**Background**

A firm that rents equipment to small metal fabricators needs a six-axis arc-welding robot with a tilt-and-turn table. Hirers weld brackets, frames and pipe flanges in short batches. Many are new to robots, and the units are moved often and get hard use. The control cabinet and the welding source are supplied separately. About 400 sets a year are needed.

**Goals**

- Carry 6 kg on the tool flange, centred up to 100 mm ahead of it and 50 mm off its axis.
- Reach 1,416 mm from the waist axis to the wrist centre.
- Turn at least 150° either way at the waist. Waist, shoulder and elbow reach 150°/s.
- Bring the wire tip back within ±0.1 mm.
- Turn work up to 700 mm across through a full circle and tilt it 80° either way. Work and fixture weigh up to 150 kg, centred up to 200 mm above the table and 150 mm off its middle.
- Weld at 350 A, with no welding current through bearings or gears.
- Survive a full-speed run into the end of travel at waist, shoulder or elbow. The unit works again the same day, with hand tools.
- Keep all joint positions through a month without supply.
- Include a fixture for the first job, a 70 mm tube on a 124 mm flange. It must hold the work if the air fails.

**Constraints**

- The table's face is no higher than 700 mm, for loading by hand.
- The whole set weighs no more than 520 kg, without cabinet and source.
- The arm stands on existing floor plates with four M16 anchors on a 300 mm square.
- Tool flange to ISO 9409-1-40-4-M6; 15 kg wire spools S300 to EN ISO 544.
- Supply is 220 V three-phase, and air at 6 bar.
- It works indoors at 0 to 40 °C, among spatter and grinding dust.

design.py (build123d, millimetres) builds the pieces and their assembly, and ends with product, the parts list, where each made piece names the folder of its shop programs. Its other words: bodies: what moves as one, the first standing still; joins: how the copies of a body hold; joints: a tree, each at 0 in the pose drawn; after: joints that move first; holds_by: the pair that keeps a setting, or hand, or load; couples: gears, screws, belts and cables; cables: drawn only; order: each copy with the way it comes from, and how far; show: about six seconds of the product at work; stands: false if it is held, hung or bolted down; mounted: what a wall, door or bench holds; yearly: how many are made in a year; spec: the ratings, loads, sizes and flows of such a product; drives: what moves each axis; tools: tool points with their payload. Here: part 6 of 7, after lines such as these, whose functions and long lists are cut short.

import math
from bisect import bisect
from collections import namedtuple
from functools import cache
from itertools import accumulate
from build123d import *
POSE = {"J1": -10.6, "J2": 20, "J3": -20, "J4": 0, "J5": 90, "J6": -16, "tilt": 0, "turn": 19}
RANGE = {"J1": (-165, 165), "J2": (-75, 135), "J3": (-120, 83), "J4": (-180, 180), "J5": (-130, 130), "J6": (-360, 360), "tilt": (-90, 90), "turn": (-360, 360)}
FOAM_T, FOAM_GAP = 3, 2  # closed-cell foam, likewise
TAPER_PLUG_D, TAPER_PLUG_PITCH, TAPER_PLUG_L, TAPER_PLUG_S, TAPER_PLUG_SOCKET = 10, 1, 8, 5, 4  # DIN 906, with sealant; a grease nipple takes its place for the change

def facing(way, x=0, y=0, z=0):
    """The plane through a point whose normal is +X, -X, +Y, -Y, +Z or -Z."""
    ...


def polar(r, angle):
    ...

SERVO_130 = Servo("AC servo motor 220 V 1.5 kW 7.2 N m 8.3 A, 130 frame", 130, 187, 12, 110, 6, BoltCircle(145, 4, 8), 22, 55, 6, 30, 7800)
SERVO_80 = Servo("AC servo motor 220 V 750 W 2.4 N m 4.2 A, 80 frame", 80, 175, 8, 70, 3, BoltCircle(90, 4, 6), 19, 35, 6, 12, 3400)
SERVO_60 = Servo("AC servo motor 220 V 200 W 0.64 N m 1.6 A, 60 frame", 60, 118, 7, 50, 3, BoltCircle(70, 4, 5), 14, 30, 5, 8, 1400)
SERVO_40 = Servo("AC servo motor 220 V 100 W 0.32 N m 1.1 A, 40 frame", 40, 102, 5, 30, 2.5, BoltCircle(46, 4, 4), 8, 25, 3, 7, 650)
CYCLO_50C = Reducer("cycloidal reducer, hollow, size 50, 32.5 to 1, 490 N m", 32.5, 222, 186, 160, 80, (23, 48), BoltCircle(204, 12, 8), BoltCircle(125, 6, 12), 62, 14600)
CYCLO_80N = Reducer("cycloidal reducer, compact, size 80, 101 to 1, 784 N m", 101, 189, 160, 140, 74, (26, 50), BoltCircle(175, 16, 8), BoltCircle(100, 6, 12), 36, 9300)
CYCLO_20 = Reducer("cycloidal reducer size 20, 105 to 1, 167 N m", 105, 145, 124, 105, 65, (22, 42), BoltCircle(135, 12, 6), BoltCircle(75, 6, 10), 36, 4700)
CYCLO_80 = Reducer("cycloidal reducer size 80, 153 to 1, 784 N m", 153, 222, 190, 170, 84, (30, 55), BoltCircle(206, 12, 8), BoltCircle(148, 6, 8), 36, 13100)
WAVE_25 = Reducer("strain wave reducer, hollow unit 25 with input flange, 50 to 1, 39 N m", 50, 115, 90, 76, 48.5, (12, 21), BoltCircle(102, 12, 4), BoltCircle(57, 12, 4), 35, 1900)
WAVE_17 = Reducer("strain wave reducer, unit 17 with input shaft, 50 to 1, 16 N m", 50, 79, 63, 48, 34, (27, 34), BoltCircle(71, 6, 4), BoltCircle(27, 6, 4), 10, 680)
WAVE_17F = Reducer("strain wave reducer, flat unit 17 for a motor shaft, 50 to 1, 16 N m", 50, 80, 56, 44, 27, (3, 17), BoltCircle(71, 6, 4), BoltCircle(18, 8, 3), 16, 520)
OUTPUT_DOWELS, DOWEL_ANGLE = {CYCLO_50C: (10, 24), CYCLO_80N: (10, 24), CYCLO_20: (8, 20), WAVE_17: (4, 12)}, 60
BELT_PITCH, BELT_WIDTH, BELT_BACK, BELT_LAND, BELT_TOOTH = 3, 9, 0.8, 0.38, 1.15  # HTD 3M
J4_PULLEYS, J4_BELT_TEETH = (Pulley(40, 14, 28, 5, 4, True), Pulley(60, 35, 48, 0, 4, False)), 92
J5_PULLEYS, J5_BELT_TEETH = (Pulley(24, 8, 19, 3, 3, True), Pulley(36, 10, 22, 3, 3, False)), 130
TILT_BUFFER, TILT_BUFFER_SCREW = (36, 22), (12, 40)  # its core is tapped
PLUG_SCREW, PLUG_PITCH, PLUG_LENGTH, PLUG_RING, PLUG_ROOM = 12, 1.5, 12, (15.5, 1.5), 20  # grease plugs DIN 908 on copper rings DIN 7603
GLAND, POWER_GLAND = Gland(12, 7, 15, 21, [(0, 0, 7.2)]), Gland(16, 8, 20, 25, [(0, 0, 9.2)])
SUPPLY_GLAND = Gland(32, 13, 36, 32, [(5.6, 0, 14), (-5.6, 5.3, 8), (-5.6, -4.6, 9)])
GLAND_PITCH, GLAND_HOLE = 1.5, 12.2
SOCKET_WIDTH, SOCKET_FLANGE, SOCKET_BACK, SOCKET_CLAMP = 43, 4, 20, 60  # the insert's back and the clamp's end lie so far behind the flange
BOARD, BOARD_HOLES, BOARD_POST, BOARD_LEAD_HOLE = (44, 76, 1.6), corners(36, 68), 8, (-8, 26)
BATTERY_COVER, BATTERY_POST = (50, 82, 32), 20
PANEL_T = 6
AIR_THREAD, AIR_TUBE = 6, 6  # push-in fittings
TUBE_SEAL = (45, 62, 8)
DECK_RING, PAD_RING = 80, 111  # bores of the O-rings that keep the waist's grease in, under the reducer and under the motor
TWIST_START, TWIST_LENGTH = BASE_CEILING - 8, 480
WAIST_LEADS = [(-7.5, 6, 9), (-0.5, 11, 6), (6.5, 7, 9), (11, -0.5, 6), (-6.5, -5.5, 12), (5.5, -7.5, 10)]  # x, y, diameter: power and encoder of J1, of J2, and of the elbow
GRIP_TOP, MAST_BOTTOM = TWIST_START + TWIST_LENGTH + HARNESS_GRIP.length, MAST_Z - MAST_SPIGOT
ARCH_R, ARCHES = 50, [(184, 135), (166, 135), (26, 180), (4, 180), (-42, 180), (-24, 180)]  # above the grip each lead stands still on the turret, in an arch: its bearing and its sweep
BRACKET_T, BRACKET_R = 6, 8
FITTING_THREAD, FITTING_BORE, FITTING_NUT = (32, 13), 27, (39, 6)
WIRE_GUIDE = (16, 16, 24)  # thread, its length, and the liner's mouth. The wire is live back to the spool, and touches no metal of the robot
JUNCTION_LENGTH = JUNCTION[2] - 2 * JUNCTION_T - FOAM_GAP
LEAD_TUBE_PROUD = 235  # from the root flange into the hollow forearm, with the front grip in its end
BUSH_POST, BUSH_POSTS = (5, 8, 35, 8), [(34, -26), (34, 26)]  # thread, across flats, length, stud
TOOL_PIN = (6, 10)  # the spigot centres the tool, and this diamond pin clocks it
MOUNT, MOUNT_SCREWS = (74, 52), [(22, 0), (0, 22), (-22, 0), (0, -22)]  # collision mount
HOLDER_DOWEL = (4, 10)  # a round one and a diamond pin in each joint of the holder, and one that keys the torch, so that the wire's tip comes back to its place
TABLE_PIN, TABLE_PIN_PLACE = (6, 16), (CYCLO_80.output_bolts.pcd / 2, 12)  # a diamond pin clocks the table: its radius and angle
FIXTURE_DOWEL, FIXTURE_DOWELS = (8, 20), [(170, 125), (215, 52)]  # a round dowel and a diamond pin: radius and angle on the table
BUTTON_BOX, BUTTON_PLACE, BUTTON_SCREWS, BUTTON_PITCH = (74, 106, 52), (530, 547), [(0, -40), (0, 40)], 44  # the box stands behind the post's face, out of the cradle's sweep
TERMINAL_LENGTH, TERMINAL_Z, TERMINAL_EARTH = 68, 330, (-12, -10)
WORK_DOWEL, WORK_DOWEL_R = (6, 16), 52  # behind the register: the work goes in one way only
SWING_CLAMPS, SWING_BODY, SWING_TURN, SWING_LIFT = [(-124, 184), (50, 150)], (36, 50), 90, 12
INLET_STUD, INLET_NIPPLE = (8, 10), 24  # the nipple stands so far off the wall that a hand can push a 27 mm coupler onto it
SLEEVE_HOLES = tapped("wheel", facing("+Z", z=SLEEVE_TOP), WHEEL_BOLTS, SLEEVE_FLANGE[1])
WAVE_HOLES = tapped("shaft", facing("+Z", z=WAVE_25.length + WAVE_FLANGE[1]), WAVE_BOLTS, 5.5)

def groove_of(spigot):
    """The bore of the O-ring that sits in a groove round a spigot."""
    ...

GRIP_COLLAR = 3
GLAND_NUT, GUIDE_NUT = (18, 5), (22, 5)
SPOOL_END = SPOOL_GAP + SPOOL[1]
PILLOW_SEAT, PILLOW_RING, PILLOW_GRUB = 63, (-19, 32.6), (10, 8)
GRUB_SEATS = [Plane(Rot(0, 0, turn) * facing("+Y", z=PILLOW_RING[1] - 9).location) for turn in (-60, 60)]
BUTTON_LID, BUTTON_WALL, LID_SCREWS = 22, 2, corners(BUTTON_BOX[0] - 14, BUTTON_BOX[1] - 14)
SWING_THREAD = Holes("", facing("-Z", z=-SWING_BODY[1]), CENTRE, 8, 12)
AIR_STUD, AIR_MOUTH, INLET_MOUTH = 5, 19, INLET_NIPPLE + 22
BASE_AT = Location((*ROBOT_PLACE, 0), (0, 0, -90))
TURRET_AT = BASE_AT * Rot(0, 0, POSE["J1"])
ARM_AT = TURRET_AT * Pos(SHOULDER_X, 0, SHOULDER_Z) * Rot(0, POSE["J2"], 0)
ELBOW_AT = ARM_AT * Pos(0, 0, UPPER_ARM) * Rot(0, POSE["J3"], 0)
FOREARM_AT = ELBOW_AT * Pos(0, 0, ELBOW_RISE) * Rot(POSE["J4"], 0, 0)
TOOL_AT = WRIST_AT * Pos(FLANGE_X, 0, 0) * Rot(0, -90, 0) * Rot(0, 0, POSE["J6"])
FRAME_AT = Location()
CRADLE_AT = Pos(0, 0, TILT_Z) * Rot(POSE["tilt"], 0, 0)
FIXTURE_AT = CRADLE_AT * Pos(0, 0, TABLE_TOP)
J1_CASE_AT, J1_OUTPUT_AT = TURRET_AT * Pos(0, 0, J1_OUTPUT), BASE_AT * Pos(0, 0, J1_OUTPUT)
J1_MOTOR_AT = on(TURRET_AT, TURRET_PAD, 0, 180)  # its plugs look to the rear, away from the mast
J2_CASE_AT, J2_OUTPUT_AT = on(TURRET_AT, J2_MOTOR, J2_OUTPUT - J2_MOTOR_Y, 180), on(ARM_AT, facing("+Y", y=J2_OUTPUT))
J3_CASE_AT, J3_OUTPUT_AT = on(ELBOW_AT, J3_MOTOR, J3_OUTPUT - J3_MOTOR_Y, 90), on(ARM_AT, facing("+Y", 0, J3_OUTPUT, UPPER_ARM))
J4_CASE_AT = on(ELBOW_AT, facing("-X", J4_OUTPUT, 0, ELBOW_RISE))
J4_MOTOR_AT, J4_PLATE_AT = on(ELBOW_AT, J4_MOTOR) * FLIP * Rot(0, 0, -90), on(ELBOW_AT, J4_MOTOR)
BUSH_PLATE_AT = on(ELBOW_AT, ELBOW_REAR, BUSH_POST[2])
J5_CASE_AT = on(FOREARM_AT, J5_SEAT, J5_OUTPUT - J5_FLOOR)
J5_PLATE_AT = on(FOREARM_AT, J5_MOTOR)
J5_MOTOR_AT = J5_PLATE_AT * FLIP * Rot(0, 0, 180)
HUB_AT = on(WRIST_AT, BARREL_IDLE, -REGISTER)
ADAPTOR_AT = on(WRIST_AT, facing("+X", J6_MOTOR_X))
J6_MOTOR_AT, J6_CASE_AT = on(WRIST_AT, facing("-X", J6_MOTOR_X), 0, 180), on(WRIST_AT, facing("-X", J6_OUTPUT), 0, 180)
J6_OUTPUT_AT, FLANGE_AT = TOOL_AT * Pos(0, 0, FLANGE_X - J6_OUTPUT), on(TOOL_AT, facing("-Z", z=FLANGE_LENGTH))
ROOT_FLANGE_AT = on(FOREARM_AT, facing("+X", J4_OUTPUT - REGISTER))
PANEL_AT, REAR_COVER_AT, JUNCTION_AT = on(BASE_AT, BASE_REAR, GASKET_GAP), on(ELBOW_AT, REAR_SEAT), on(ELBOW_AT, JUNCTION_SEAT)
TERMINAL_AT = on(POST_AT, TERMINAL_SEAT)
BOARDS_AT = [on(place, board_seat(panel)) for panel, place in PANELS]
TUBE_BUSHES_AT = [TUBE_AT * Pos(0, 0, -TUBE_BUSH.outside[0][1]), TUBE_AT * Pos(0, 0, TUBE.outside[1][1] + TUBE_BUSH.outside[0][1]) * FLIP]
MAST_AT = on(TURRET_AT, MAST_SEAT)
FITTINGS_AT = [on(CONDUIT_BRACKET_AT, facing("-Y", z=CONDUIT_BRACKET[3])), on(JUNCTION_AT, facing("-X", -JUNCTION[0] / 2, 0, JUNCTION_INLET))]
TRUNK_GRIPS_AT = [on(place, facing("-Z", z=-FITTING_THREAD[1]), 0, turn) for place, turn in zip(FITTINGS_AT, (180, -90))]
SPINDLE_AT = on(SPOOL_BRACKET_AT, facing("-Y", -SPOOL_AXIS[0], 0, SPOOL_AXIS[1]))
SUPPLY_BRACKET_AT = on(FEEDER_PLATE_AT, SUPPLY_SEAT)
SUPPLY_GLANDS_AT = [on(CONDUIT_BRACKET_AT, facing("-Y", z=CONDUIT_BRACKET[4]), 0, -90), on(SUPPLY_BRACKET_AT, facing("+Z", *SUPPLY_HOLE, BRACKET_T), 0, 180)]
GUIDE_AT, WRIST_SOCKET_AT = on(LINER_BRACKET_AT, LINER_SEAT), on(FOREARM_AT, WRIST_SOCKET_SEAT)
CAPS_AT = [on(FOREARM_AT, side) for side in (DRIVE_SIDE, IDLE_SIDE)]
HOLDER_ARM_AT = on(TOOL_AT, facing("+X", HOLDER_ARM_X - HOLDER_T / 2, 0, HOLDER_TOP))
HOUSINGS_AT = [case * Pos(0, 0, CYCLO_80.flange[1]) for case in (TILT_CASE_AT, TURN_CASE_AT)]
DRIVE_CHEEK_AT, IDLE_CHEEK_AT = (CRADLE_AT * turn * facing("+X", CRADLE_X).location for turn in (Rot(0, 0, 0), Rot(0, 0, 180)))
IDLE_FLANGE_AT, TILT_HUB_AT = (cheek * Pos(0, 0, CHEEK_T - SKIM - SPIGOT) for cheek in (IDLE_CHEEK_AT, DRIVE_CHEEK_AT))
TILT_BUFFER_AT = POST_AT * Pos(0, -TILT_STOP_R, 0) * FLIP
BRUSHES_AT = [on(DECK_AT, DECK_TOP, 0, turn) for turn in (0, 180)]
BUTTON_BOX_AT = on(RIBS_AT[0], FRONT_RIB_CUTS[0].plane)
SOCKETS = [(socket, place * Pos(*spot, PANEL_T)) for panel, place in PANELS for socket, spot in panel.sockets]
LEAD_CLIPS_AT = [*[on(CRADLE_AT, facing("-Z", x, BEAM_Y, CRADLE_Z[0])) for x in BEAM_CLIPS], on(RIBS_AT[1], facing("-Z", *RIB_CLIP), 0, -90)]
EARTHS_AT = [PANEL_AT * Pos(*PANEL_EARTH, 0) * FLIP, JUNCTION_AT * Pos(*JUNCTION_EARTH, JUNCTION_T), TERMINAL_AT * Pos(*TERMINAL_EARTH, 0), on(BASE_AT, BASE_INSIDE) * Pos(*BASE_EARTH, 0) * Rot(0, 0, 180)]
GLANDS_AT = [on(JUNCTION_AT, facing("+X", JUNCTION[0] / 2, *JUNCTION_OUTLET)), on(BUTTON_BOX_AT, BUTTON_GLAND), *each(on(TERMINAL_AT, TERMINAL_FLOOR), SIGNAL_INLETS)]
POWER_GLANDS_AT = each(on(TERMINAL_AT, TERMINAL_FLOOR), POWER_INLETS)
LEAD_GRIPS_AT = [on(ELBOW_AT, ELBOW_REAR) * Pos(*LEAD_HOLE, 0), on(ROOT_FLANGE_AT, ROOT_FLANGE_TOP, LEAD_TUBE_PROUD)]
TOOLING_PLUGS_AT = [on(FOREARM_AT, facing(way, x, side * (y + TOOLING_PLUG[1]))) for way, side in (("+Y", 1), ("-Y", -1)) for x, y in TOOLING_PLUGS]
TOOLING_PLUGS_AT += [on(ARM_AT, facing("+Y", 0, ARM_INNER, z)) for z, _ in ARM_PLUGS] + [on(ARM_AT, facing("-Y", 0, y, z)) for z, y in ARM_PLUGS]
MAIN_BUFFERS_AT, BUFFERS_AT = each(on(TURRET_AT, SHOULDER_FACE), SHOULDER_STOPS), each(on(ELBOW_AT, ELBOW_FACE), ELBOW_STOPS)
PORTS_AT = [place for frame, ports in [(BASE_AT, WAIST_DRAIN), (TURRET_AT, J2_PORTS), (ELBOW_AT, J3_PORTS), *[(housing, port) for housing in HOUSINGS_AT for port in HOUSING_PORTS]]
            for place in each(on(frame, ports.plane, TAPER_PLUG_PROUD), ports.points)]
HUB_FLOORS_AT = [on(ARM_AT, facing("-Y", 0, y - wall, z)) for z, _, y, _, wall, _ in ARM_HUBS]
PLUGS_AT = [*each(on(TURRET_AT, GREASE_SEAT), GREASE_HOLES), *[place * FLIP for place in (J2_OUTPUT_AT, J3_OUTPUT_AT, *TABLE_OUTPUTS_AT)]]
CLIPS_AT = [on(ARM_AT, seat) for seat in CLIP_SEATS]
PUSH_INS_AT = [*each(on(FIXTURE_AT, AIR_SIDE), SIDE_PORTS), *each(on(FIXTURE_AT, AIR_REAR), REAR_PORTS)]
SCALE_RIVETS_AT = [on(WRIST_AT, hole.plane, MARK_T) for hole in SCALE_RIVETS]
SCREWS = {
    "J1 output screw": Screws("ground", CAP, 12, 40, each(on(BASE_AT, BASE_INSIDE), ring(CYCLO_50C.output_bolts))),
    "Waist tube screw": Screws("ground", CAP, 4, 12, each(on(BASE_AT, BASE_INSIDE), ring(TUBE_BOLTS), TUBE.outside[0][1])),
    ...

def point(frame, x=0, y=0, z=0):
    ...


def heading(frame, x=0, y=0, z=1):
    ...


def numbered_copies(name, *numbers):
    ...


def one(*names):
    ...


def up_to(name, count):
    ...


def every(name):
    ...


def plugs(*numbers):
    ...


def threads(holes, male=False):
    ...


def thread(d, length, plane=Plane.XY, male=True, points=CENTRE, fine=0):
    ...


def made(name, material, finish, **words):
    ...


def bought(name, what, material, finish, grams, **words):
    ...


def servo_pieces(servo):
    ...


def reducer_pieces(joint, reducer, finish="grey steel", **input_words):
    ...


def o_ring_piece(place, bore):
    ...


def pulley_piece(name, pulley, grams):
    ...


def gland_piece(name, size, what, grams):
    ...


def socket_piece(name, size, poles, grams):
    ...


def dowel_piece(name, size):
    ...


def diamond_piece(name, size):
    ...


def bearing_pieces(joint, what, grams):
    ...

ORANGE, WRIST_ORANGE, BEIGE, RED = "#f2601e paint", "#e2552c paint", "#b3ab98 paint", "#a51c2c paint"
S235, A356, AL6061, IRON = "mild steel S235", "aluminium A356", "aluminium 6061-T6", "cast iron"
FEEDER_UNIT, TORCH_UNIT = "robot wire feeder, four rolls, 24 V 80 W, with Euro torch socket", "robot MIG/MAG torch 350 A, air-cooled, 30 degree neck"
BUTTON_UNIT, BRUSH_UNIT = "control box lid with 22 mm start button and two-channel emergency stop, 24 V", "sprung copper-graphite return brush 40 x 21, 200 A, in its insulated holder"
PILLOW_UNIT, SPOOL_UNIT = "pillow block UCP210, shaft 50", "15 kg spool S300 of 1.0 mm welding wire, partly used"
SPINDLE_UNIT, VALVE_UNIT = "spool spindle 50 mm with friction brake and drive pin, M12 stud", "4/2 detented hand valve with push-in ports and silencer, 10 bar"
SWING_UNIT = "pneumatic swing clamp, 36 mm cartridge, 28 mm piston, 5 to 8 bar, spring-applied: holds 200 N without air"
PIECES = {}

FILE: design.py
for entry in [
    made("Base", IRON, ORANGE), made("Turret", IRON, ORANGE), made("Upper arm", A356, ORANGE), made("Elbow housing", A356, ORANGE), made("Rear cover", A356, ORANGE),
    made("Forearm", A356, WRIST_ORANGE), made("Wrist body", A356, WRIST_ORANGE), made("Wrist cover", A356, WRIST_ORANGE), made("Drive housing", IRON, RED),
    made("Waist tube", "steel C45", "blackened steel"), made("Waist wheel", "alloy steel 42CrMo4", "bright steel"), made("Waist pinion", "alloy steel 42CrMo4", "bright steel"),
    made("Roll shaft", "steel C45", "blackened steel"), made("Root flange", AL6061, "black anodised aluminium"), made("Lead tube", "aluminium 6063-T6", "aluminium"), made("Roll spacer", "aluminium 6063-T6", "aluminium"),
    made("Shaft guard", "aluminium 6063-T6", "aluminium"), made("Tube bush", "acetal (POM)", "white plastic"), made("Insulating disc", "phenolic laminate", "#6b4226 plastic"),
    made("Wrist hub", "steel C45", "blackened steel"), made("Motor adaptor", AL6061, "black anodised aluminium"), made("Tool flange", "alloy steel 42CrMo4", "blackened steel"),
    made("Stop post", "structural steel S355", "blackened steel"), made("Bush plate", S235, "zinc steel"), made("Dowel bush", "phenolic laminate", "#6b4226 plastic"),
    *[made(name, "acetal (POM)", "white plastic") for name in ("Lead bush", "Coil drum", "Coil case")],
    made("Connector panel", S235, "black paint"), made("Table panel", S235, "black paint"), made("Battery board", "FR4", "green plastic"), made("Roll motor plate", S235, "zinc steel"), made("Bend motor plate", S235, "zinc steel"),
    made("Rear gasket", "rubber NBR", "black rubber"), made("Wrist gasket", "rubber NBR", "black rubber"), made("Panel gasket", "rubber NBR", "black rubber"),
    made("Junction gasket", "foam", "black rubber"), made("Terminal gasket", "foam", "black rubber"), made("Supply bracket", S235, "black paint"),
    made("Junction box", S235, "#fa8414 paint"), made("Junction floor", "steel DC01", "#fa8414 paint"), made("Junction lid", "steel DC01", "#fa8414 paint"), made("Feeder plate", AL6061, "#fa8414 paint"),
    made("Harness mast", S235, "black paint"), made("Mast flange", S235, "black paint"),
    made("Conduit bracket", S235, "black paint"), made("Spool bracket", S235, "black paint"), made("Liner bracket", S235, "black paint"), made("Shim", "steel DC01", "zinc steel"),
    *[made(name, AL6061, "grey anodised aluminium") for name in ("Holder plate", "Holder arm", "Torch clamp", "Clamp cap")],
    *[made(name, S235, BEIGE) for name in ("Foot", "Column", "Column cap", "Sill", "Post", "Front rib", "Rear rib", "Drive cheek", "Idle cheek", "Cradle beam", "Gusset", "Deck", "Tilt lug", "Terminal box")],
    made("Tilt hub", S235, "blackened steel"), made("Idle flange", S235, RED), made("Idle shaft", "structural steel S355", RED), made("Table hub", S235, "blackened steel"),
    made("Table", S235, "steel"), made("Fixture", S235, "blackened steel"),
    *map(servo_pieces, (SERVO_130, SERVO_80, SERVO_60, SERVO_40)),
    reducer_pieces("J1", CYCLO_50C, threads=threads(SLEEVE_HOLES)), reducer_pieces("J2", CYCLO_80N), reducer_pieces("J3", CYCLO_20), reducer_pieces("Table", CYCLO_80, "blackened steel"),
    reducer_pieces("J4", WAVE_25, threads=threads(WAVE_HOLES)), reducer_pieces("J5", WAVE_17), reducer_pieces("J6", WAVE_17F, "blackened steel"),
    *[o_ring_piece(joint, groove_of(reducer.pilot)) for joint, reducer in (("J1", CYCLO_50C), ("J2", CYCLO_80N), ("J3", CYCLO_20), ("Table", CYCLO_80))],
    o_ring_piece("Tube", TUBE_SEAL[0]), o_ring_piece("Deck", DECK_RING), o_ring_piece("Pad", PAD_RING), o_ring_piece("Clamp", groove_of(SWING_BODY[0])),
    bought("Waist seal", "shaft seal 45 x 62 x 8, DIN 3760", "rubber NBR", "black rubber", 14), bought("Gear seal", "shaft seal 35 x 52 x 7, DIN 3760", "rubber NBR", "black rubber", 10),
    bearing_pieces("J4", "ball bearing 6807-2RS, 35 x 47 x 7", 28), bearing_pieces("J5", "ball bearing 6812-2RS, 60 x 78 x 10", 104),
    pulley_piece("J4 motor pulley", J4_PULLEYS[0], 42), pulley_piece("J4 shaft pulley", J4_PULLEYS[1], 70), pulley_piece("J5 motor pulley", J5_PULLEYS[0], 16), pulley_piece("J5 input pulley", J5_PULLEYS[1], 34),
    *[bought(name, f"timing belt HTD 3M, 9 wide, endless, {teeth * BELT_PITCH} long", "rubber", "black rubber", 7, flexible=True) for name, teeth in (("J4 belt", J4_BELT_TEETH), ("J5 belt", J5_BELT_TEETH))],
    bought("Grommet", "split sealing grommet for an 18 mm hole, gripping two cables of 7 and 5 mm", "rubber NBR", "black rubber", 4), bought("Battery grommet", "push-in cable grommet for an 8 mm hole", "rubber NBR", "black rubber", 0.5),
    bought("Wave washer", "wave spring washer for a 78 mm bearing, 0.4 thick, 3 high when free", "spring steel", "blackened steel", 2, flexible=True),
    bought("J4 wave washer", "narrow wave spring washer for a 47 mm bearing, 0.5 thick, 3 high when free", "spring steel", "blackened steel", 1, flexible=True),
    bought("Trunk grip", "split sealing insert for an M32 fitting, gripping two cables of 12 and 10 mm", "rubber NBR", "black rubber", 11),
    bought("Stop sleeve", "urethane tube 34 x 20, 90 Shore A, 26 long", "rubber", "#f7a428 plastic", 19),
    bought("Harness grip", "split cable entry insert for a 50 mm hole, six cables", "rubber NBR", "black rubber", 36),
    bought("Lead grip", "split cable entry insert for a 22 mm hole, four cables", "rubber NBR", "black rubber", 4),
    bought("Tooling plug", "push-in rubber plug for a 9 mm hole", "rubber NBR", "black rubber", 0.5),
    bought("Buffer", "stop bush 28 x 36, steel under a urethane cover", "steel", "#f7a428 plastic", 95),
    bought("Main buffer", "stop bush 44 x 26, steel under a 6 mm urethane cover", "steel", "#f7a428 plastic", 145),
    bought("Tilt buffer", "stop bush 36 x 22, tapped M12, steel under a urethane cover", "steel", "#f7a428 plastic", 95, threads=thread(TILT_BUFFER_SCREW[0], TILT_BUFFER[1], facing("-Z"), False)),
    bought("Taper plug", "taper screw plug DIN906 M10x1, steel, hexagon socket 5", "mild steel S235", "zinc steel", 3.9,
           threads=[t | {"taper": "1:16"} for t in thread(TAPER_PLUG_D, TAPER_PLUG_L, fine=TAPER_PLUG_PITCH)]),
    bought("Grease plug", "screw plug DIN908 M12x1.5, steel, hexagon socket 6", "mild steel S235", "zinc steel", 13, threads=thread(PLUG_SCREW, PLUG_LENGTH, fine=PLUG_PITCH)),
    bought("Plug ring", "sealing ring DIN 7603, 12 x 15.5 x 1.5", "copper", "copper", 1),
    socket_piece("Arm power socket", "24B", "400 V, 6 poles of 40 A, 24 of 16 A and 12 of 10 A, with cable clamp", 420), socket_piece("Arm signal socket", "10B", "42 poles, 250 V 10 A, with cable clamp", 240),
    socket_piece("Table power socket", "16B", "400 V, 6 poles of 40 A and 12 of 10 A", 260), socket_piece("Table signal socket", "6B", "24 poles, 250 V 10 A", 150),
    bought("Wrist socket", "connector block on a foot, with keyed, latching plugs and cable clamps: four through ways of 6 poles, 250 V 5 A", "PA6", "black plastic", 26),
    bought("Hub socket", "round connector insert 26 mm with ribbon clamp, two keyed, latching plugs of 6 poles, 250 V 5 A", "PA6", "black plastic", 11),
    bought("Battery cover", "cover 82 x 50 x 32 with its lip seal", "ABS", "black plastic", 26), bought("Lead clip", "rubber-lined cable clip for 14 to 15 mm, M5", "steel", "zinc steel", 8),
    bought("Earth lug", "bare ring terminal 4 mm2, M5", "copper, tinned", "tin", 1.5),
    gland_piece("Cable gland", GLAND, "for cable of 3.5 to 7 mm", 4), gland_piece("Power gland", POWER_GLAND, "for cable of 5 to 10 mm", 7), gland_piece("Supply gland", SUPPLY_GLAND, "that opens for three lines of 14, 9 and 8 mm", 32),
    bought("Wire guide", "insulating wire inlet guide M16 x 1.5, with ceramic trumpet and a socket for a 6 mm liner", "PA6", "black plastic", 14,
           threads=thread(*WIRE_GUIDE[:2], facing("+Z", z=WIRE_GUIDE[1] - BRACKET_T), fine=GLAND_PITCH)),
    bought("Guide nut", "lock nut M16 x 1.5", "PA6", "black plastic", 2, threads=thread(WIRE_GUIDE[0], GUIDE_NUT[1], facing("+Z", z=GUIDE_NUT[1]), False, fine=GLAND_PITCH)),
    bought("Gland nut", "lock nut M12 x 1.5 for a gland", "PA6", "black plastic", 1, threads=thread(GLAND.d, GLAND_NUT[1], facing("+Z", z=GLAND_NUT[1]), False, fine=GLAND_PITCH)),
    bought("Board post", "hexagon standoff M3 x 8, male and female", "brass", "brass", 2, threads=thread(3, PANEL_T) + thread(3, 6.5, facing("+Z", z=BOARD_POST), False)),
    bought("Cover post", "hexagon standoff M3 x 20, male and female", "brass", "brass", 4, threads=thread(3, 6) + thread(3, 10, facing("+Z", z=BATTERY_POST), False)),
    bought("Panel post", "hexagon standoff M6 x 70, male and female", "steel", "zinc steel", 47, threads=thread(6, 9) + thread(6, 10, facing("+Z", z=TERMINAL_LENGTH + FOAM_GAP), False)),
    bought("Junction post", "hexagon standoff M4 x 70, male and female", "steel", "zinc steel", 22, threads=thread(4, 8) + thread(4, 10, facing("+Z", z=JUNCTION_LENGTH + FOAM_GAP), False)),
    bought("Bush post", "hexagon standoff M5 x 35, male and female", "steel", "zinc steel", 15, threads=thread(BUSH_POST[0], BUSH_POST[3]) + thread(BUSH_POST[0], 10, facing("+Z", z=BUSH_POST[2]), False)),
    bought("Terminal strip", "two keyed plug-in terminal blocks on one foot: 24 poles of 250 V 16 A for power, 28 poles for signals", "PA6", "grey plastic", 40),
    bought("Conduit fitting", "straight fitting M32 x 1.5 for 36 mm corrugated conduit", "PA6", "black plastic", 30, threads=thread(*FITTING_THREAD, fine=1.5)),
    bought("Fitting nut", "lock nut for a conduit fitting", "PA6", "black plastic", 5, threads=thread(FITTING_THREAD[0], FITTING_NUT[1], facing("+Z", z=FITTING_NUT[1]), False, fine=1.5)),
    bought("Conduit clip", "holder for 36 mm corrugated conduit", "PA6", "black plastic", 14),
    bought("Spindle", SPINDLE_UNIT, "steel", "zinc steel", 380, threads=thread(12, 20)), bought("Spindle hub", SPINDLE_UNIT, "PA6", "black plastic", 260, threads=thread(16, 16, facing("+Z", z=SPOOL_END + 16))),
    bought("Spool nut", "hand nut of a spool spindle", "PA6", "black plastic", 45, threads=thread(16, 20, facing("+Z", z=20), False)),
    {"Spindle lock nut": {"bought": "ISO4032 M12"}},
    bought("Spool", SPOOL_UNIT, "PS", "#e6dfc8 plastic", 700), bought("Welding wire", SPOOL_UNIT, "steel", "bright steel", 11000),
    bought("Feeder case", FEEDER_UNIT, "ABS", "black plastic", 3400), bought("Feeder door", FEEDER_UNIT, "ABS", "#a8122a plastic", 350),
    bought("Feed drive", FEEDER_UNIT, "steel", "bright steel", 2900), bought("Welding plug", "welding cable plug, Dinse 35-50, 400 A", "brass", "black plastic", 190),
    bought("Gas coupling", "quick coupling for an 8 mm gas hose", "brass", "brass", 45), bought("Feeder plug", "circular cable plug, keyed, 7 poles, 48 V 10 A", "PA6", "black plastic", 35),
    *[bought(name, what, "aluminium", "aluminium", 0.5) for name, what in (("Elbow mark", "self-adhesive zero mark, elbow"), ("Arm mark", "self-adhesive zero mark, upper arm"), ("Wrist mark", "self-adhesive zero mark, wrist"), ("Wrist scale", "self-adhesive angle scale"))],
    diamond_piece("Tool dowel", TOOL_PIN), {"Table dowel": {"bought": "ISO2338 6x20"}, "Pillow block washer": {"bought": "ISO7089 M16"}, "Fixture washer": {"bought": "ISO7089 M12"}},
    {"J2 washer": {"bought": "ISO7089 M12"}, "J3 washer": {"bought": "ISO7089 M10"}, "J5 washer": {"bought": "ISO7089 M4"}},  # hardened, 300 HV: they spread the preload on the aluminium
    {"Table washer": {"bought": "ISO7089 M8", "finish": "zinc steel"}}, bought("Screw sleeve", "insulating sleeve with collar for an M8 screw, glass-fibre laminate", "phenolic laminate", "#6b4226 plastic", 4),
    bought("Hub washer", "heavy washer DIN 7349, 8.4 x 21 x 4", "steel", "zinc steel", 9), bought("Turn dowel", "hardened dowel pin 10 m6 x 30, steel, ISO 8734", "steel", "bright steel", 18),
    {"Coil case washer": {"bought": "ISO7089 M4"}, "Cheek washer": {"bought": "ISO7089 M8"}}, bought("Scale rivet", "round-head grooved pin 2 x 4, steel, ISO 8746", "steel", "blackened steel", 0.2),
    *[diamond_piece(joint + " dowel", OUTPUT_DOWELS[reducer]) for joint, reducer in (("J1", CYCLO_50C), ("J2", CYCLO_80N), ("J3", CYCLO_20), ("J5", WAVE_17))],
    dowel_piece("Holder dowel", HOLDER_DOWEL), dowel_piece("Fixture dowel", FIXTURE_DOWEL), dowel_piece("Work dowel", WORK_DOWEL),
    diamond_piece("Holder diamond pin", HOLDER_DOWEL), diamond_piece("Table pin", TABLE_PIN), diamond_piece("Fixture diamond pin", FIXTURE_DOWEL),
    bought("Collision mount", "torch collision mount with normally closed switch, 24 V", "aluminium", "black paint", 620, threads=thread(5, 10, facing("-Z", z=-MOUNT[1]), False, MOUNT_SCREWS)),
    bought("Torch handle", TORCH_UNIT, "PA6-GF30", "#1e252b plastic", 620), bought("Torch collar", TORCH_UNIT, "stainless steel", "stainless steel", 40),
    bought("Torch neck", TORCH_UNIT, "copper", "black paint", 330), bought("Torch nozzle", TORCH_UNIT, "copper", "copper", 50),
    bought("Pillow block", PILLOW_UNIT, "cast iron", "#39424d paint", 2200),
    bought("Pillow block ring", PILLOW_UNIT, "bearing steel", "bright steel", 450, threads=[t for seat in GRUB_SEATS for t in thread(PILLOW_GRUB[0], 6.4, seat.offset(PILLOW_SEAT / 2), False)]),
    bought("Button box", "base of a two-hole control box", "ABS", "black plastic", 70, threads=thread(4, 12, facing("+Z", z=BUTTON_BOX[2] - BUTTON_LID), False, LID_SCREWS)),
    bought("Button lid", BUTTON_UNIT, "ABS", "#f09a1a plastic", 50), bought("Start button", BUTTON_UNIT, "PC", "#0f4a34 plastic", 45), bought("Stop button", BUTTON_UNIT, "PC", "#b01c34 plastic", 60),
    bought("Brush holder", BRUSH_UNIT, "brass", "brass", 520), bought("Brush", BRUSH_UNIT, "copper", "copper", 150),
    bought("Swing clamp", SWING_UNIT, "steel", "blackened steel", 300, threads=threads(SWING_THREAD)), bought("Clamp arm", SWING_UNIT, "steel", "blackened steel", 160),
    bought("Valve", VALVE_UNIT, "aluminium", "black paint", 165), bought("Valve lever", VALVE_UNIT, "aluminium", "black paint", 15),
    bought("Stop pin", "fixture locating pin, M10", "steel", "steel", 300, threads=thread(10, 10)),
    bought("Tube fitting", "push-in pneumatic fitting M6, 6 mm tube, straight, 10 bar", "brass", "nickel", 11, threads=thread(AIR_THREAD, AIR_STUD)),
    bought("Air inlet", "air coupling plug with check valve and push-in outlet, on an M8 stud, 10 bar", "brass", "nickel", 85, threads=thread(*INLET_STUD)),
    bought("Workpiece", "the work: a bent tube 70 x 2 on its flange", "stainless steel 304", "polished stainless steel", 1100, prop=True),
    {name: {"bought": f"{s.standard} M{s.d}x{s.length}", "finish": "zinc steel" if name in ("Table screw", "Pillow block bolt") else "blackened steel"} for name, s in SCREWS.items()}]:
    PIECES |= entry

ARM_TOOLING_PLUGS = up_to("Tooling plug", 14)[6:]
BODIES = {
    "ground": one("Base"),
    "turret": one("Turret", "J1 reducer case", "J1 O ring", "Waist seal", "J2 reducer case", "J2 O ring", "Gear seal", "Conduit bracket", "Conduit fitting", "Fitting nut", "Spool bracket", "Spindle",
                  "Spindle lock nut", "Liner bracket", "Wire guide", "Guide nut", "Supply gland", "Harness mast", "Mast flange", "Harness grip", "Trunk grip", "Pad O ring")
    + ["Fitting nut-3"] + numbered_copies("Servo 130 case", 1, 2) + up_to("Main buffer", 2) + plugs(1, 2) + numbered_copies("Taper plug", 2, 3),
    "spool": one("Spindle hub", "Spool", "Welding wire", "Spool nut"),
    "J1 input": one("J1 reducer input", "Waist wheel"),
    "J1 rotor": one("Servo 130 rotor", "Waist pinion"),
    "J2 rotor": ["Servo 130 rotor-2", "J2 reducer input-1"],
    "upper arm": one("Upper arm", "Arm mark", "J2 reducer output", "J3 reducer output") + numbered_copies("Conduit clip", 1, 2) + plugs(3, 4) + up_to("J2 washer", 6) + up_to("J3 washer", 6)
    + one("J2 dowel", "J3 dowel") + ARM_TOOLING_PLUGS,
    "elbow": one("Elbow housing", "Elbow mark", "Grommet", "J3 reducer case", "J3 O ring", "Servo 80 case", "J4 reducer case", "J4 bearing outer", "Roll motor plate", "Servo 60 case", "J4 belt", "Rear gasket", "Rear cover",
                 "Junction box", "Terminal strip", "Junction lid", "Feeder plate", "Feeder case", "Feeder door", "Feed drive", "Lead grip", "Cable gland", "Gland nut",
                 "Junction floor", "Junction gasket", "Shaft guard", "Supply bracket", "J4 wave washer", "Bush plate", "Lead bush")
    + ["Earth lug-2", "Gear seal-2", "Conduit fitting-2", "Trunk grip-2", "Supply gland-2"] + up_to("Bush post", 2) + numbered_copies("Fitting nut", 2, 4) + up_to("Buffer", 2) + numbered_copies("Taper plug", 4, 5) + numbered_copies("Junction post", 1, 2, 3, 4),
    "J3 rotor": one("Servo 80 rotor", "J3 reducer input"),
    "J4 input": one("J4 reducer input", "Roll shaft", "J4 bearing inner", "Roll spacer", "J4 shaft pulley"),
    "J4 rotor": one("Servo 60 rotor", "J4 motor pulley"),
    "forearm": one("Forearm", "J4 reducer output", "Root flange", "Lead tube", "J5 reducer case", "Bend motor plate", "Servo 40 case", "J5 belt", "J5 bearing outer", "Wave washer", "Wrist socket", "Coil case", "Wrist mark")
    + ["Lead grip-2"] + up_to("Coil case washer", 2) + up_to("Tooling plug", 6) + numbered_copies("Wrist gasket", 1, 2) + numbered_copies("Wrist cover", 1, 2),
    "J5 input": one("J5 reducer input", "J5 input pulley"),
    "J5 rotor": one("Servo 40 rotor", "J5 motor pulley"),
    "wrist": one("Wrist body", "J5 reducer output", "Wrist hub", "Coil drum", "Hub socket", "J5 bearing inner", "Motor adaptor", "J6 reducer case", "Wrist scale") + ["Servo 40 case-2", "Wrist mark-2"]
    + one("J5 dowel") + up_to("J5 washer", 6) + up_to("Scale rivet", 2),
    "J6 rotor": ["Servo 40 rotor-2", "J6 reducer input-1"],
    "tool": one("Tool flange", "J6 reducer output", "Tool dowel", "Collision mount", "Holder plate", "Holder arm", "Torch clamp", "Clamp cap", "Torch handle", "Torch collar", "Torch neck", "Torch nozzle")
    + up_to("Holder dowel", 4) + up_to("Holder diamond pin", 3),
    "cradle": one("Drive cheek", "Idle cheek", "Deck", "Tilt hub", "Idle flange", "Idle shaft", "Pillow block ring", "Table reducer output")
    + [copy for name in ("Brush holder", "Brush", "Tilt lug", "Lead clip") for copy in up_to(name, 2)] + numbered_copies("Taper plug", 8, 9) + up_to("Cheek washer", 6)
    + ["Table reducer case-2", "Table O ring-2", "Drive housing-2", "Gear seal-4", "Servo 130 case-4"] + numbered_copies("Cradle beam", 1, 2) + numbered_copies("Gusset", 1, 2, 3, 4) + plugs(5),
    "tilt rotor": ["Servo 130 rotor-3", "Table reducer input-1"],
    "table": one("Table", "Table hub", "Insulating disc", "Table dowel", "Table pin", "Fixture", "Work dowel", "Valve", "Stop pin", "Air inlet", "Workpiece") + ["Table reducer output-2"] + plugs(6)
    + up_to("Screw sleeve", 6) + up_to("Hub washer", 6) + up_to("Turn dowel", 3) + up_to("Dowel bush", 3) + up_to("Table washer", 6) + one("Fixture dowel", "Fixture diamond pin")
    + numbered_copies("Fixture washer", 1, 2) + numbered_copies("Swing clamp", 1, 2) + up_to("Clamp O ring", 6) + up_to("Tube fitting", 6),
    "left clamp": ["Clamp arm-1"], "right clamp": ["Clamp arm-2"], "valve": ["Valve lever-1"],
    "turn rotor": ["Servo 130 rotor-4", "Table reducer input-2"]}
for set_name, screw_set in SCREWS.items():
    BODIES[screw_set.body] += every(set_name)


TORCH_RAISED = {"J3": -45}  # the torch leaves the work before it spins or the table swings right round
# The ranges are the bare arm's. With the torch cable fitted outside, programs keep J4 and J6 together within half a turn


def axis(name, parent, child, frame, way, **words):
    return {"name": name, "type": "hinge", "on": parent, "moves": child, "at": point(frame), "axis": heading(frame, *way), "range": [limit - POSE[name] for limit in RANGE[name]], **words}


def holder_pair(k):
    return [f"Holder dowel-{k}", f"Holder diamond pin-{k}"]


def spinner(name, parent, frame):
    return {"name": name, "type": "hinge", "on": parent, "moves": name, "at": point(frame), "axis": heading(frame)}


def geared(rotor, joint, ratio, unit, copy=1):
    return {"follows": rotor, "drive": joint, "ratio": ratio, "between": [f"{unit} reducer input-{copy}", f"{unit} reducer output-{copy}"], "unit": True}


def drive(joint, servo, copy, rated, peak, speed):
    return {"joint": joint, "by": [f"Servo {servo.frame} case-{copy}", f"Servo {servo.frame} rotor-{copy}"], "rated": rated, "peak": peak, "speed": speed, "brake": True}


def put(names, frame=None, travel=0, way=(0, 0, 1)):
    """A step: the copies come from that way of the frame."""
    names = [names] if isinstance(names, str) else names
    return {"put": names} | ({"from": heading(frame, *way), "travel": travel} if frame else {})


def screw_in(name, travel=0):
    s = SCREWS[name]
    return put(every(name), s.places[0], travel or s.length + 3)


def group(name, *steps):
    return {"group": name, "steps": list(steps)}


def unit(joint, copy=1):
    return [f"{joint} reducer {part}-{copy}" for part in ("case", "output", "input")]


def motor(servo, copy=1):
    return [f"Servo {servo.frame} {part}-{copy}" for part in ("case", "rotor")]


def sealed(joint, frame, copy=1, *steps):
    return group(f"{joint} reducer {copy}", put(unit(joint, copy)), put(f"{joint} O ring-{copy}", frame, 20), *steps)


BACK = (0, 0, -1)


def plug_in(*numbers):
    """The reducer is filled with grease, and closed."""
    return [put(numbered_copies(name, *numbers), PLUGS_AT[numbers[0] - 1], 60) for name in ("Plug ring", "Grease plug")]


def ports_in(*numbers):
    return [put(f"Taper plug-{k}", PORTS_AT[k - 1], 10) for k in numbers]


def stop_on(name, buffers, place):
    return [put(buffers, place, 10), screw_in(name + " stop screw")]


def battery_on(copy, cover_screws):
    place, posts = BOARDS_AT[copy - 1], range(4 * copy - 3, 4 * copy + 1)
    return [put(f"Battery grommet-{copy}", place, 10), put(numbered_copies("Board post", *posts), place, 10), put(f"Battery board-{copy}", place, 10), put(numbered_copies("Cover post", *posts), place, 10),
            put(f"Battery cover-{copy}", place, 35), screw_in(cover_screws)]


def supply_gland(copy):
    place = SUPPLY_GLANDS_AT[copy - 1]
    return [put(f"Supply gland-{copy}", place, 18), put(f"Fitting nut-{copy + 2}", place, 12, BACK)]


def earth(name, copy):
    return [put(f"Earth lug-{copy}", EARTHS_AT[copy - 1], 8), screw_in(name + " earth screw")]


def from_inside(name, place, travel, box):
    """In through the open top of a box, and along to an entry in its wall."""
    return {"put": [name], "path": [[round(-travel * v, 2) for v in heading(place)], [round(70 * v, 2) for v in heading(box)]]}


def gland(copy, box):
    place = GLANDS_AT[copy - 1]
    return [put(f"Cable gland-{copy}", place, 10), from_inside(f"Gland nut-{copy}", place, 8, box)]


def belt_on(joint):
    """An endless belt is hooked round the motor's pulley and, with the motor slid in on its slots, pushed sideways onto the plain pulley; then it is tensioned"""
    return {"put": [joint + " belt-1"], "in_place": "wound"}


def swing_clamp(copy):
    """Its O-rings are stretched on from below."""
    return group(f"swing clamp {copy}", put([f"Swing clamp-{copy}", f"Clamp arm-{copy}"]), *[put(f"Clamp O ring-{3 * copy - k}", FIXTURE_AT, 50, BACK) for k in range(3)])


def table_drive(copy, joint):
    """Reducer, housing, seal and motor of one of the table's axes, onto their plate."""
    place = HOUSINGS_AT[copy - 1]
    return [sealed("Table", place, copy), put(f"@Table reducer {copy}", place, 60), put(f"Drive housing-{copy}", place, 110), screw_in(joint + " case screw"),
            put(f"Gear seal-{copy + 2}", place, 20), put(motor(SERVO_130, copy + 2), place, 60), screw_in(joint + " motor screw"), screw_in(joint + " gear screw", 170), *plug_in(copy + 4),
            *ports_in(2 * copy + 4, 2 * copy + 5)]


ORDER = [
    group("frame", put("Sill-1"), put("Column-1", FRAME_AT, 20, (-1, 0, 0)), put("Post-1", FRAME_AT, 20), put(numbered_copies("Foot", 1, 2), FRAME_AT, 20, BACK),
          put(one("Front rib", "Rear rib"), FRAME_AT, 30, (1, 0, 0)), put("Column cap-1", FRAME_AT, 20), put("Terminal box-1", TERMINAL_AT, 40)),
    put("@frame"), *stop_on("Tilt", "Tilt buffer-1", TILT_BUFFER_AT),
    group("idle trunnion", put("Idle flange-1"), put("Idle shaft-1", IDLE_FLANGE_AT, 25)),
    group("cradle", put("Deck-1"), put(numbered_copies("Cradle beam", 1, 2), CRADLE_AT, 20, BACK), put("Drive cheek-1", DRIVE_CHEEK_AT, 20), put("Idle cheek-1", IDLE_CHEEK_AT, 20),
          put(numbered_copies("Gusset", 1, 2, 3, 4), CRADLE_AT, 120), put(up_to("Tilt lug", 2), DRIVE_CHEEK_AT, 10), put("@idle trunnion", IDLE_FLANGE_AT, 15), screw_in("Idle flange screw"),
          put(one("Pillow block", "Pillow block ring"), IDLE_FLANGE_AT, 90), *[put(copy, place, 11) for copy, place in zip(every("Idle set screw"), SCREWS["Idle set screw"].places)], put("Tilt hub-1", DRIVE_CHEEK_AT, 15), *table_drive(2, "Turn"),
          put(up_to("Lead clip", 2), LEAD_CLIPS_AT[0], 10), screw_in("Beam clip screw")),
    put("Shim-1", FRAME_AT, 10), put("@cradle", FRAME_AT, 450), put(numbered_copies("Pillow block washer", 1, 2), FRAME_AT, 10), screw_in("Pillow block bolt"),
    *table_drive(1, "Tilt"), put(up_to("Cheek washer", 6), DRIVE_CHEEK_AT, 10, BACK), screw_in("Tilt output screw"),
    group("table hub", put("Table hub-1"), put(up_to("Dowel bush", 3), CRADLE_AT, 20, BACK), put(one("Table dowel", "Table pin"), CRADLE_AT, 20)),
    put(up_to("Turn dowel", 3), CRADLE_AT, 15), put("Insulating disc-1", CRADLE_AT, 25), put("@table hub", CRADLE_AT, 20),
    put(up_to("Screw sleeve", 6), CRADLE_AT, 50), put(up_to("Hub washer", 6), CRADLE_AT, 20), screw_in("Turn output screw", 65),
    *[put([f"Brush holder-{k}", f"Brush-{k}"], place, 20, (1, 0, 0)) for k, place in enumerate(BRUSHES_AT, 1)], screw_in("Brush screw"),
    put("Table-1", CRADLE_AT, 120), put(up_to("Table washer", 6), CRADLE_AT, 10), screw_in("Table screw"),
    swing_clamp(1), swing_clamp(2),
    # In use the work goes in last, with the clamps' arms swung aside
    group("fixture", put("Fixture-1"), put(one("Fixture dowel", "Fixture diamond pin"), FIXTURE_AT, 15, BACK), put("Work dowel-1", FIXTURE_AT, 15),
          put("Workpiece-1", FIXTURE_AT, 15), put("@swing clamp 1", FIXTURE_AT, 55), put("@swing clamp 2", FIXTURE_AT, 55), screw_in("Swing clamp screw", 40), put(one("Valve", "Valve lever"), FIXTURE_AT, 10), screw_in("Valve screw"),
          put("Stop pin-1", FIXTURE_AT, 15), put(up_to("Tube fitting", 2) + ["Air inlet-1"], PUSH_INS_AT[0], 12), put(numbered_copies("Tube fitting", 3, 4, 5, 6), PUSH_INS_AT[2], 8)),
    put("@fixture", FIXTURE_AT, 20), put(numbered_copies("Fixture washer", 1, 2), FIXTURE_AT, 10, BACK), screw_in("Fixture screw"),
    put("Lead clip-3", LEAD_CLIPS_AT[2], 10), screw_in("Rib clip screw"), put(numbered_copies("Cable gland", 3, 4, 5) + up_to("Power gland", 2), POWER_GLANDS_AT[0], 12),
    *earth("Frame", 3), put(up_to("Panel post", 4), TERMINAL_AT, 85), put("Terminal gasket-1", TERMINAL_AT, 10),
    group("table panel", put("Table panel-1"), put(one("Table power socket", "Table signal socket"), TERMINAL_AT, 25), screw_in("Table socket screw"), *battery_on(2, "Table battery screw")),
    put("@table panel", TERMINAL_AT, 25), screw_in("Table panel screw"),
    group("button box", put("Button box-1"), *gland(2, BUTTON_BOX_AT)), put("@button box", BUTTON_BOX_AT, 10), screw_in("Button box screw", 35),
    put(one("Button lid", "Start button", "Stop button"), BUTTON_BOX_AT, 30), screw_in("Button lid screw"),

    sealed("J1", J1_CASE_AT, 1, put("Waist wheel-1", J1_CASE_AT, 15), screw_in("Wheel screw")),

    sealed("J2", J2_CASE_AT),
    group("J1 motor", put(motor(SERVO_130)), put("Waist pinion-1", J1_MOTOR_AT, 40, BACK), screw_in("Pinion set screw")),
    group("mast", put("Mast flange-1"), put("Harness mast-1", MAST_AT, 20)),
    group("turret", put("Turret-1"), put("Waist seal-1", TURRET_AT, 115, BACK), put("@J1 reducer 1", TURRET_AT, 110, BACK), screw_in("J1 case screw", 60),
          *plug_in(1, 2), put("@mast", MAST_AT, 20), screw_in("Mast screw"), put("Pad O ring-1", TURRET_AT, 10), put("@J1 motor", TURRET_AT, 65), screw_in("J1 motor screw"),
          put("@J2 reducer 1", J2_CASE_AT, 95, BACK), screw_in("J2 case screw", 60), put("Gear seal-1", J2_CASE_AT, 45), put(motor(SERVO_130, 2), J2_CASE_AT, 85), screw_in("J2 motor screw"), screw_in("J2 gear screw", 65),
          *plug_in(3), *ports_in(2, 3), *stop_on("Shoulder", up_to("Main buffer", 2), MAIN_BUFFERS_AT[0])),
    group("panel", put("Connector panel-1"), put(one("Arm power socket", "Arm signal socket"), PANEL_AT, 65), screw_in("Socket screw"), *earth("Panel", 1), *battery_on(1, "Battery cover screw")),
    group("waist tube", put("Waist tube-1"), *[put(f"Tube bush-{k}", place, 28, BACK) for k, place in enumerate(TUBE_BUSHES_AT, 1)]),
    group("stop post", put("Stop post-1"), put("Stop sleeve-1", BASE_AT, 30)),
    group("base", put("Base-1"), put("@stop post", BASE_AT, 50), screw_in("Waist stop screw"), *earth("Base", 4), *ports_in(1), put("J1 dowel-1", BASE_AT, 20), put("Deck O ring-1", BASE_AT, 20), put("@turret", BASE_AT, 50),
          screw_in("J1 output screw", 150), put("Tube O ring-1", BASE_AT, 155, BACK), put("@waist tube", BASE_AT, 305, BACK), screw_in("Waist tube screw", 150), put("Harness grip-1", BASE_AT, 20),
          put("Panel gasket-1", PANEL_AT, 10), put("@panel", PANEL_AT, 65), screw_in("Panel screw")),
    put("@base", BASE_AT, 20),
    put("Conduit bracket-1", TURRET_AT, 10), screw_in("Conduit bracket screw"), put("Conduit fitting-1", FITTINGS_AT[0], 18), put("Fitting nut-1", FITTINGS_AT[0], 12, BACK),
    put("Trunk grip-1", TRUNK_GRIPS_AT[0], 24), *supply_gland(1),
    group("spool holder", put("Spool bracket-1"), put(one("Spindle", "Spindle hub"), SPINDLE_AT, 25), put("Spindle lock nut-1", SPINDLE_AT, 20, BACK),
          put("Liner bracket-1", SPINDLE_AT, 10), screw_in("Liner bracket screw"), put("Wire guide-1", GUIDE_AT, 35, BACK), put("Guide nut-1", GUIDE_AT, 28)),
    put("@spool holder", TURRET_AT, 10), screw_in("Spool bracket screw"), put(one("Spool", "Welding wire"), SPINDLE_AT, 125), put("Spool nut-1", SPINDLE_AT, 22),
    group("upper arm", put("Upper arm-1"), put(one("J2 dowel", "J3 dowel") + ARM_TOOLING_PLUGS[:4], J2_CASE_AT, 20), put(ARM_TOOLING_PLUGS[4:], J2_CASE_AT, 20, BACK),
          put("Arm mark-1", ARM_AT, 5, (1, 0, -0.3))),
    put("@upper arm", J2_CASE_AT, 55, BACK), put(up_to("J2 washer", 6), HUB_FLOORS_AT[0], 70), screw_in("J2 output screw", 100), put(numbered_copies("Conduit clip", 1, 2), CLIPS_AT[0], 10), screw_in("Clip screw", 70),

    sealed("J3", J3_CASE_AT),
    group("J4 reducer", put(unit("J4")), put("Roll shaft-1", J4_CASE_AT, 10), screw_in("J4 shaft screw")),
    group("J4 motor", put("Roll motor plate-1"), put(motor(SERVO_60), J4_MOTOR_AT, 35), screw_in("J4 motor screw"), put("J4 motor pulley-1", J4_PLATE_AT, 25), screw_in("J4 motor set screw")),
    group("junction box", put("Junction floor-1"), put("Junction box-1", JUNCTION_AT, 10), put("Conduit fitting-2", FITTINGS_AT[1], 18), put("Fitting nut-2", FITTINGS_AT[1], 14, BACK), *gland(1, JUNCTION_AT)),
    group("elbow", put("Elbow housing-1"), put("@J3 reducer 1", J3_CASE_AT, 115, BACK), screw_in("J3 case screw", 50), put("Gear seal-2", J3_CASE_AT, 20), put(motor(SERVO_80), J3_CASE_AT, 40), screw_in("J3 motor screw"), screw_in("J3 gear screw", 105), *plug_in(4),
          *ports_in(4, 5), put("Shaft guard-1", J4_CASE_AT, 200, BACK), put("@J4 reducer", J4_CASE_AT, 235, BACK), screw_in("J4 case screw"),
          put("J4 wave washer-1", J4_CASE_AT, 42), put(one("J4 bearing outer", "J4 bearing inner"), J4_CASE_AT, 42), put("Roll spacer-1", J4_CASE_AT, 35), put("J4 shaft pulley-1", J4_CASE_AT, 25), screw_in("J4 shaft set screw"),
          put("@J4 motor", J4_CASE_AT, 160), screw_in("J4 plate screw"), belt_on("J4"), *stop_on("Elbow", up_to("Buffer", 2), BUFFERS_AT[0]),
          put("Grommet-1", J3_CASE_AT, 10), put("Lead grip-1", LEAD_GRIPS_AT[0], 14), put("Elbow mark-1", ELBOW_AT, 5, (1, 0, -0.3))),
    put("@elbow", J3_CASE_AT, 60), put(up_to("J3 washer", 6), HUB_FLOORS_AT[1], 60), screw_in("J3 output screw", 80),
    put("@junction box", JUNCTION_AT, 10), put(numbered_copies("Junction post", 1, 2, 3, 4), JUNCTION_AT, 85), put("Terminal strip-1", JUNCTION_AT, 80), screw_in("Terminal screw", 85), *earth("Elbow", 2),
    from_inside("Trunk grip-2", FITTINGS_AT[1], 22, JUNCTION_AT),
    group("root flange", put("Root flange-1"), put("Lead tube-1", ROOT_FLANGE_AT, LEAD_TUBE_PROUD + 25, BACK), put("Lead grip-2", ROOT_FLANGE_AT, 14)),
    put("@root flange", ROOT_FLANGE_AT, 265), screw_in("J4 output screw"),
    group("bush plate", put("Bush plate-1"), put("Lead bush-1", BUSH_PLATE_AT, 12)),
    put(up_to("Bush post", 2), BUSH_PLATE_AT, 12), put("@bush plate", BUSH_PLATE_AT, 12), screw_in("Bush plate screw"),

    group("J5 reducer", put(unit("J5")), put("J5 input pulley-1", J5_CASE_AT, 25), screw_in("J5 input set screw")),
    group("J5 motor", put("Bend motor plate-1"), put(motor(SERVO_40), J5_MOTOR_AT, 30), screw_in("J5 motor screw"), put("J5 motor pulley-1", J5_PLATE_AT, 22), screw_in("J5 motor set screw")),
    group("wrist hub", put("Wrist hub-1"), put(one("J5 bearing outer", "J5 bearing inner"), HUB_AT, 25, BACK)),
    group("wrist body", put("Wrist body-1"), put("J5 dowel-1", J5_CASE_AT, 30)),
    # The wave generator comes loose with its unit, and is screwed to the shaft first. The J6 motor's flying leads go in ahead of it, and are drawn out through the hub and plugged into the drum's socket.
    group("J6 drive", put("Motor adaptor-1"), put(motor(SERVO_40, 2), J6_MOTOR_AT, 30), screw_in("J6 motor screw"), put("J6 reducer input-1", ADAPTOR_AT, 22), screw_in("J6 gear screw"),
          put(unit("J6")[:2], ADAPTOR_AT, 25)),
    group("coil drum", put("Coil drum-1"), put("Hub socket-1", HUB_AT, 25, BACK)),
    group("forearm", put("Forearm-1"), put(up_to("Tooling plug", 3), TOOLING_PLUGS_AT[0], 14), put(numbered_copies("Tooling plug", 4, 5, 6), TOOLING_PLUGS_AT[3], 14),
          put("@wrist body", FOREARM_AT, 115, (1, 0, 0)), put("@J5 reducer", J5_CASE_AT, 55), screw_in("J5 case screw", 30), put(up_to("J5 washer", 6), HUB_AT, 125), screw_in("J5 output screw", 140),
          put("Wrist socket-1", HUB_AT, 20), screw_in("Wrist socket screw", 25), put("Wave washer-1", HUB_AT, 30), put("@wrist hub", HUB_AT, 40), screw_in("Hub screw", 45), put("@J5 motor", J5_CASE_AT, 130), screw_in("J5 plate screw", 30), belt_on("J5"),
          put("@J6 drive", ADAPTOR_AT, 125), screw_in("J6 case screw"), put("Tool flange-1", FLANGE_AT, 10), screw_in("J6 output screw", 20), put("Tool dowel-1", FLANGE_AT, 10),
          put("@coil drum", HUB_AT, 40), put("Coil case-1", HUB_AT, 25), put(up_to("Coil case washer", 2), HUB_AT, 10), screw_in("Coil case screw"),
          put(numbered_copies("Wrist mark", 1, 2) + one("Wrist scale"), FOREARM_AT, 10, (1, 0, 0.2)), *[put(f"Scale rivet-{k}", place, 6) for k, place in enumerate(SCALE_RIVETS_AT, 1)]),
    # The forearm slides over the harness, whose four plugs are drawn out through the idle side's window and go into the wrist socket.
    put("@forearm", ROOT_FLANGE_AT, LEAD_TUBE_PROUD + 10), screw_in("Root screw"),
    put("Wrist gasket-1", CAPS_AT[0], 15), put("Wrist cover-1", CAPS_AT[0], 15), screw_in("Drive cover screw"), put("Wrist gasket-2", CAPS_AT[1], 15), put("Wrist cover-2", CAPS_AT[1], 15), screw_in("Idle cover screw"),
    put("Rear gasket-1", REAR_COVER_AT, 40), put("Rear cover-1", REAR_COVER_AT, 40), screw_in("Rear cover screw"), put("Junction gasket-1", JUNCTION_AT, 10), put("Junction lid-1", JUNCTION_AT, 10), screw_in("Junction lid screw"),

    group("feeder plate", put("Feeder plate-1"), put("Supply bracket-1", SUPPLY_BRACKET_AT, 10), screw_in("Supply bracket screw"), *supply_gland(2)),
    put("@feeder plate", ELBOW_AT, 10), screw_in("Feeder plate screw"), put(one("Feeder case", "Feeder door", "Feed drive"), ELBOW_AT, 10), screw_in("Feeder screw", 250),
    put("Collision mount-1", FLANGE_AT, 10), screw_in("Mount screw", 65),
    group("holder plate", put("Holder plate-1"), put(holder_pair(1), TOOL_AT, 10)),
    group("torch clamp", put("Torch clamp-1"), put(holder_pair(3), HOLDER_ARM_AT, 10, BACK), put("Holder dowel-4", HOLDER_ARM_AT, 30)),
    group("holder", put("Holder arm-1"), put(holder_pair(2), TOOL_AT, 10), put("@holder plate", TOOL_AT, 10), screw_in("Holder arm screw"), put("@torch clamp", HOLDER_ARM_AT, 10), screw_in("Clamp screw")),
    {"put": ["@holder"], "path": [[round(far * v, 2) for v in heading(TOOL_AT, *way)] for far, way in ((HOLDER_DOWEL[1] / 2 + 0.5, BACK), (60, (1, 0, 0)))]}, screw_in("Holder plate screw"),
    put(one("Torch handle", "Torch collar", "Torch neck", "Torch nozzle"), TOOL_AT, 40, (1, 0, 0)), put("Clamp cap-1", TOOL_AT, 30, (1, 0, 0)), screw_in("Pinch screw"),
    put(numbered_copies("Welding plug", 1, 2) + one("Gas coupling", "Feeder plug"), FRAME_AT, 40)]

JOINS = [
    *[[a, b, "weld"] for a, b in [  # fillet welds: MAG, and TIG on the junction box and on top of the mast's flange
        ("Harness mast-1", "Mast flange-1"),
        ("Sill-1", "Column-1"), ("Sill-1", "Post-1"), ("Foot-1", "Column-1"), ("Foot-2", "Sill-1"), ("Front rib-1", "Post-1"), ("Rear rib-1", "Post-1"), ("Front rib-1", "Foot-2"), ("Rear rib-1", "Foot-2"),
        ("Column cap-1", "Column-1"), ("Idle shaft-1", "Idle flange-1"), ("Terminal box-1", "Post-1"), ("Tilt lug-1", "Drive cheek-1"), ("Tilt lug-2", "Drive cheek-1"), ("Junction box-1", "Junction floor-1"),
        *[(beam, other) for beam in numbered_copies("Cradle beam", 1, 2) for other in one("Deck", "Drive cheek", "Idle cheek")],
        *[(f"Gusset-{k}", other) for k, cheek, beam in ((1, "Idle", 2), (2, "Idle", 1), (3, "Drive", 1), (4, "Drive", 2)) for other in (cheek + " cheek-1", f"Cradle beam-{beam}")]]],
    *[[a, b, "press"] for a, b in [
        ("Waist seal-1", "Turret-1"), ("Gear seal-1", "Turret-1"), ("Gear seal-2", "Elbow housing-1"), ("Gear seal-3", "Drive housing-1"), ("Gear seal-4", "Drive housing-2"),
        ("J4 bearing inner-1", "Roll shaft-1"), ("J5 bearing inner-1", "Wrist hub-1"),
        ("Table dowel-1", "Table hub-1"), ("Grommet-1", "Elbow housing-1"),
        ("Stop sleeve-1", "Stop post-1"), ("Lead bush-1", "Bush plate-1"), ("Coil drum-1", "Wrist hub-1"), ("Hub socket-1", "Coil drum-1"), *zip(up_to("Trunk grip", 2), up_to("Conduit fitting", 2)),
        *[(dowel, "Table reducer output-2") for dowel in up_to("Turn dowel", 3)], *[(bush, "Table hub-1") for bush in up_to("Dowel bush", 3)],
        ("Harness grip-1", "Harness mast-1"), ("Lead grip-1", "Elbow housing-1"), ("Lead grip-2", "Lead tube-1"), *[(plug, "Forearm-1") for plug in up_to("Tooling plug", 6)],
        *[(plug, "Upper arm-1") for plug in ARM_TOOLING_PLUGS], ("Battery grommet-1", "Connector panel-1"), ("Battery grommet-2", "Table panel-1"), ("Work dowel-1", "Fixture-1"), ("Fixture dowel-1", "Fixture-1"),
        *[(copy, host + "-1") for name, host in (("Tube bush", "Waist tube"), ("Scale rivet", "Wrist body")) for copy in up_to(name, 2)],
        *zip(up_to("Holder dowel", 4), one("Holder plate", "Holder arm", "Torch clamp", "Torch clamp"))]],
    *[[pin, host, "glue"] for pin, host in [
        ("J1 dowel-1", "Base-1"), ("J2 dowel-1", "Upper arm-1"), ("J3 dowel-1", "Upper arm-1"), ("J5 dowel-1", "Wrist body-1"), ("Tool dowel-1", "Tool flange-1"),
        ("Table pin-1", "Table hub-1"), ("Fixture diamond pin-1", "Fixture-1"), *zip(up_to("Holder diamond pin", 3), one("Holder plate", "Holder arm", "Torch clamp"))]],
    *[[a, b, "glue"] for a, b in [("Lead tube-1", "Root flange-1"), ("Shaft guard-1", "Elbow housing-1"), ("Arm mark-1", "Upper arm-1"), ("Elbow mark-1", "Elbow housing-1"), ("Wrist mark-1", "Forearm-1"), ("Wrist mark-2", "Wrist body-1"), ("Wrist scale-1", "Wrist body-1")]],
    ["Torch handle-1", "Clamp cap-1", "clamp"]]


def run(body_name, frame, *points):
    """A stretch of cable on one body: each point is (x, y, z), or (x, y, z, direction) where it must run that way."""
    return [(body_name, point(frame, *p[:3]), heading(frame, *p[3]) if len(p) > 3 else None) for p in points]


def cable(d, finish, *runs):
    spots = [spot for stretch in runs for spot in stretch]
    places = [Vector(p) for _, p, _ in spots]
    legs = [(b - a).normalized() for a, b in zip(places, places[1:])]
    ways = [(a + b).normalized() for a, b in zip(legs[:1] + legs, legs + legs[-1:])]
    return {"d": d, "finish": finish, "through": [[name, p, way or [round(v, 4) for v in mean]] for (name, p, way), mean in zip(spots, ways)]}


def shifted(points, dx=0, dy=0, dz=0):
    return [(p[0] + dx, p[1] + dy, p[2] + dz, *p[3:]) for p in points]


PX, NX, PY, NY, PZ, NZ = (1, 0, 0), (-1, 0, 0), (0, 1, 0), (0, -1, 0), (0, 0, 1), (0, 0, -1)
LEAD_BLACK, LEAD_GREY = "black rubber", "dark grey plastic"


def waist_lead(k, *onward):
    """From a base socket through its clamp, up the waist tube and the mast, through the grip, and over in an arch."""
    (socket, place), (x, y, d) = SOCKETS[k % 2], WAIST_LEADS[k]
    u, v, _ = socket.leads[k // 2]
    bearing, sweep = ARCHES[k]
    arch = [(ARCH_R - back, 0, up, (up, 0, back)) for back, up in (polar(ARCH_R, angle) for angle in range(0, sweep + 1, 45))]
    return cable(d, (LEAD_BLACK, LEAD_GREY)[k % 2], run("ground", place, (u, v, -SOCKET_BACK, NZ), (u, v, -SOCKET_CLAMP, NZ)),
                 run("ground", BASE_AT, (x - 66, y - 8 * (k % 2), 72 - x, PX), (x, y, TWIST_START, PZ)),
                 run("turret", TURRET_AT, (x, y, TWIST_START + TWIST_LENGTH, PZ)), run("turret", TURRET_AT * Pos(x, y, GRIP_TOP + GRIP_COLLAR) * Rot(0, 0, bearing), *arch), *onward)
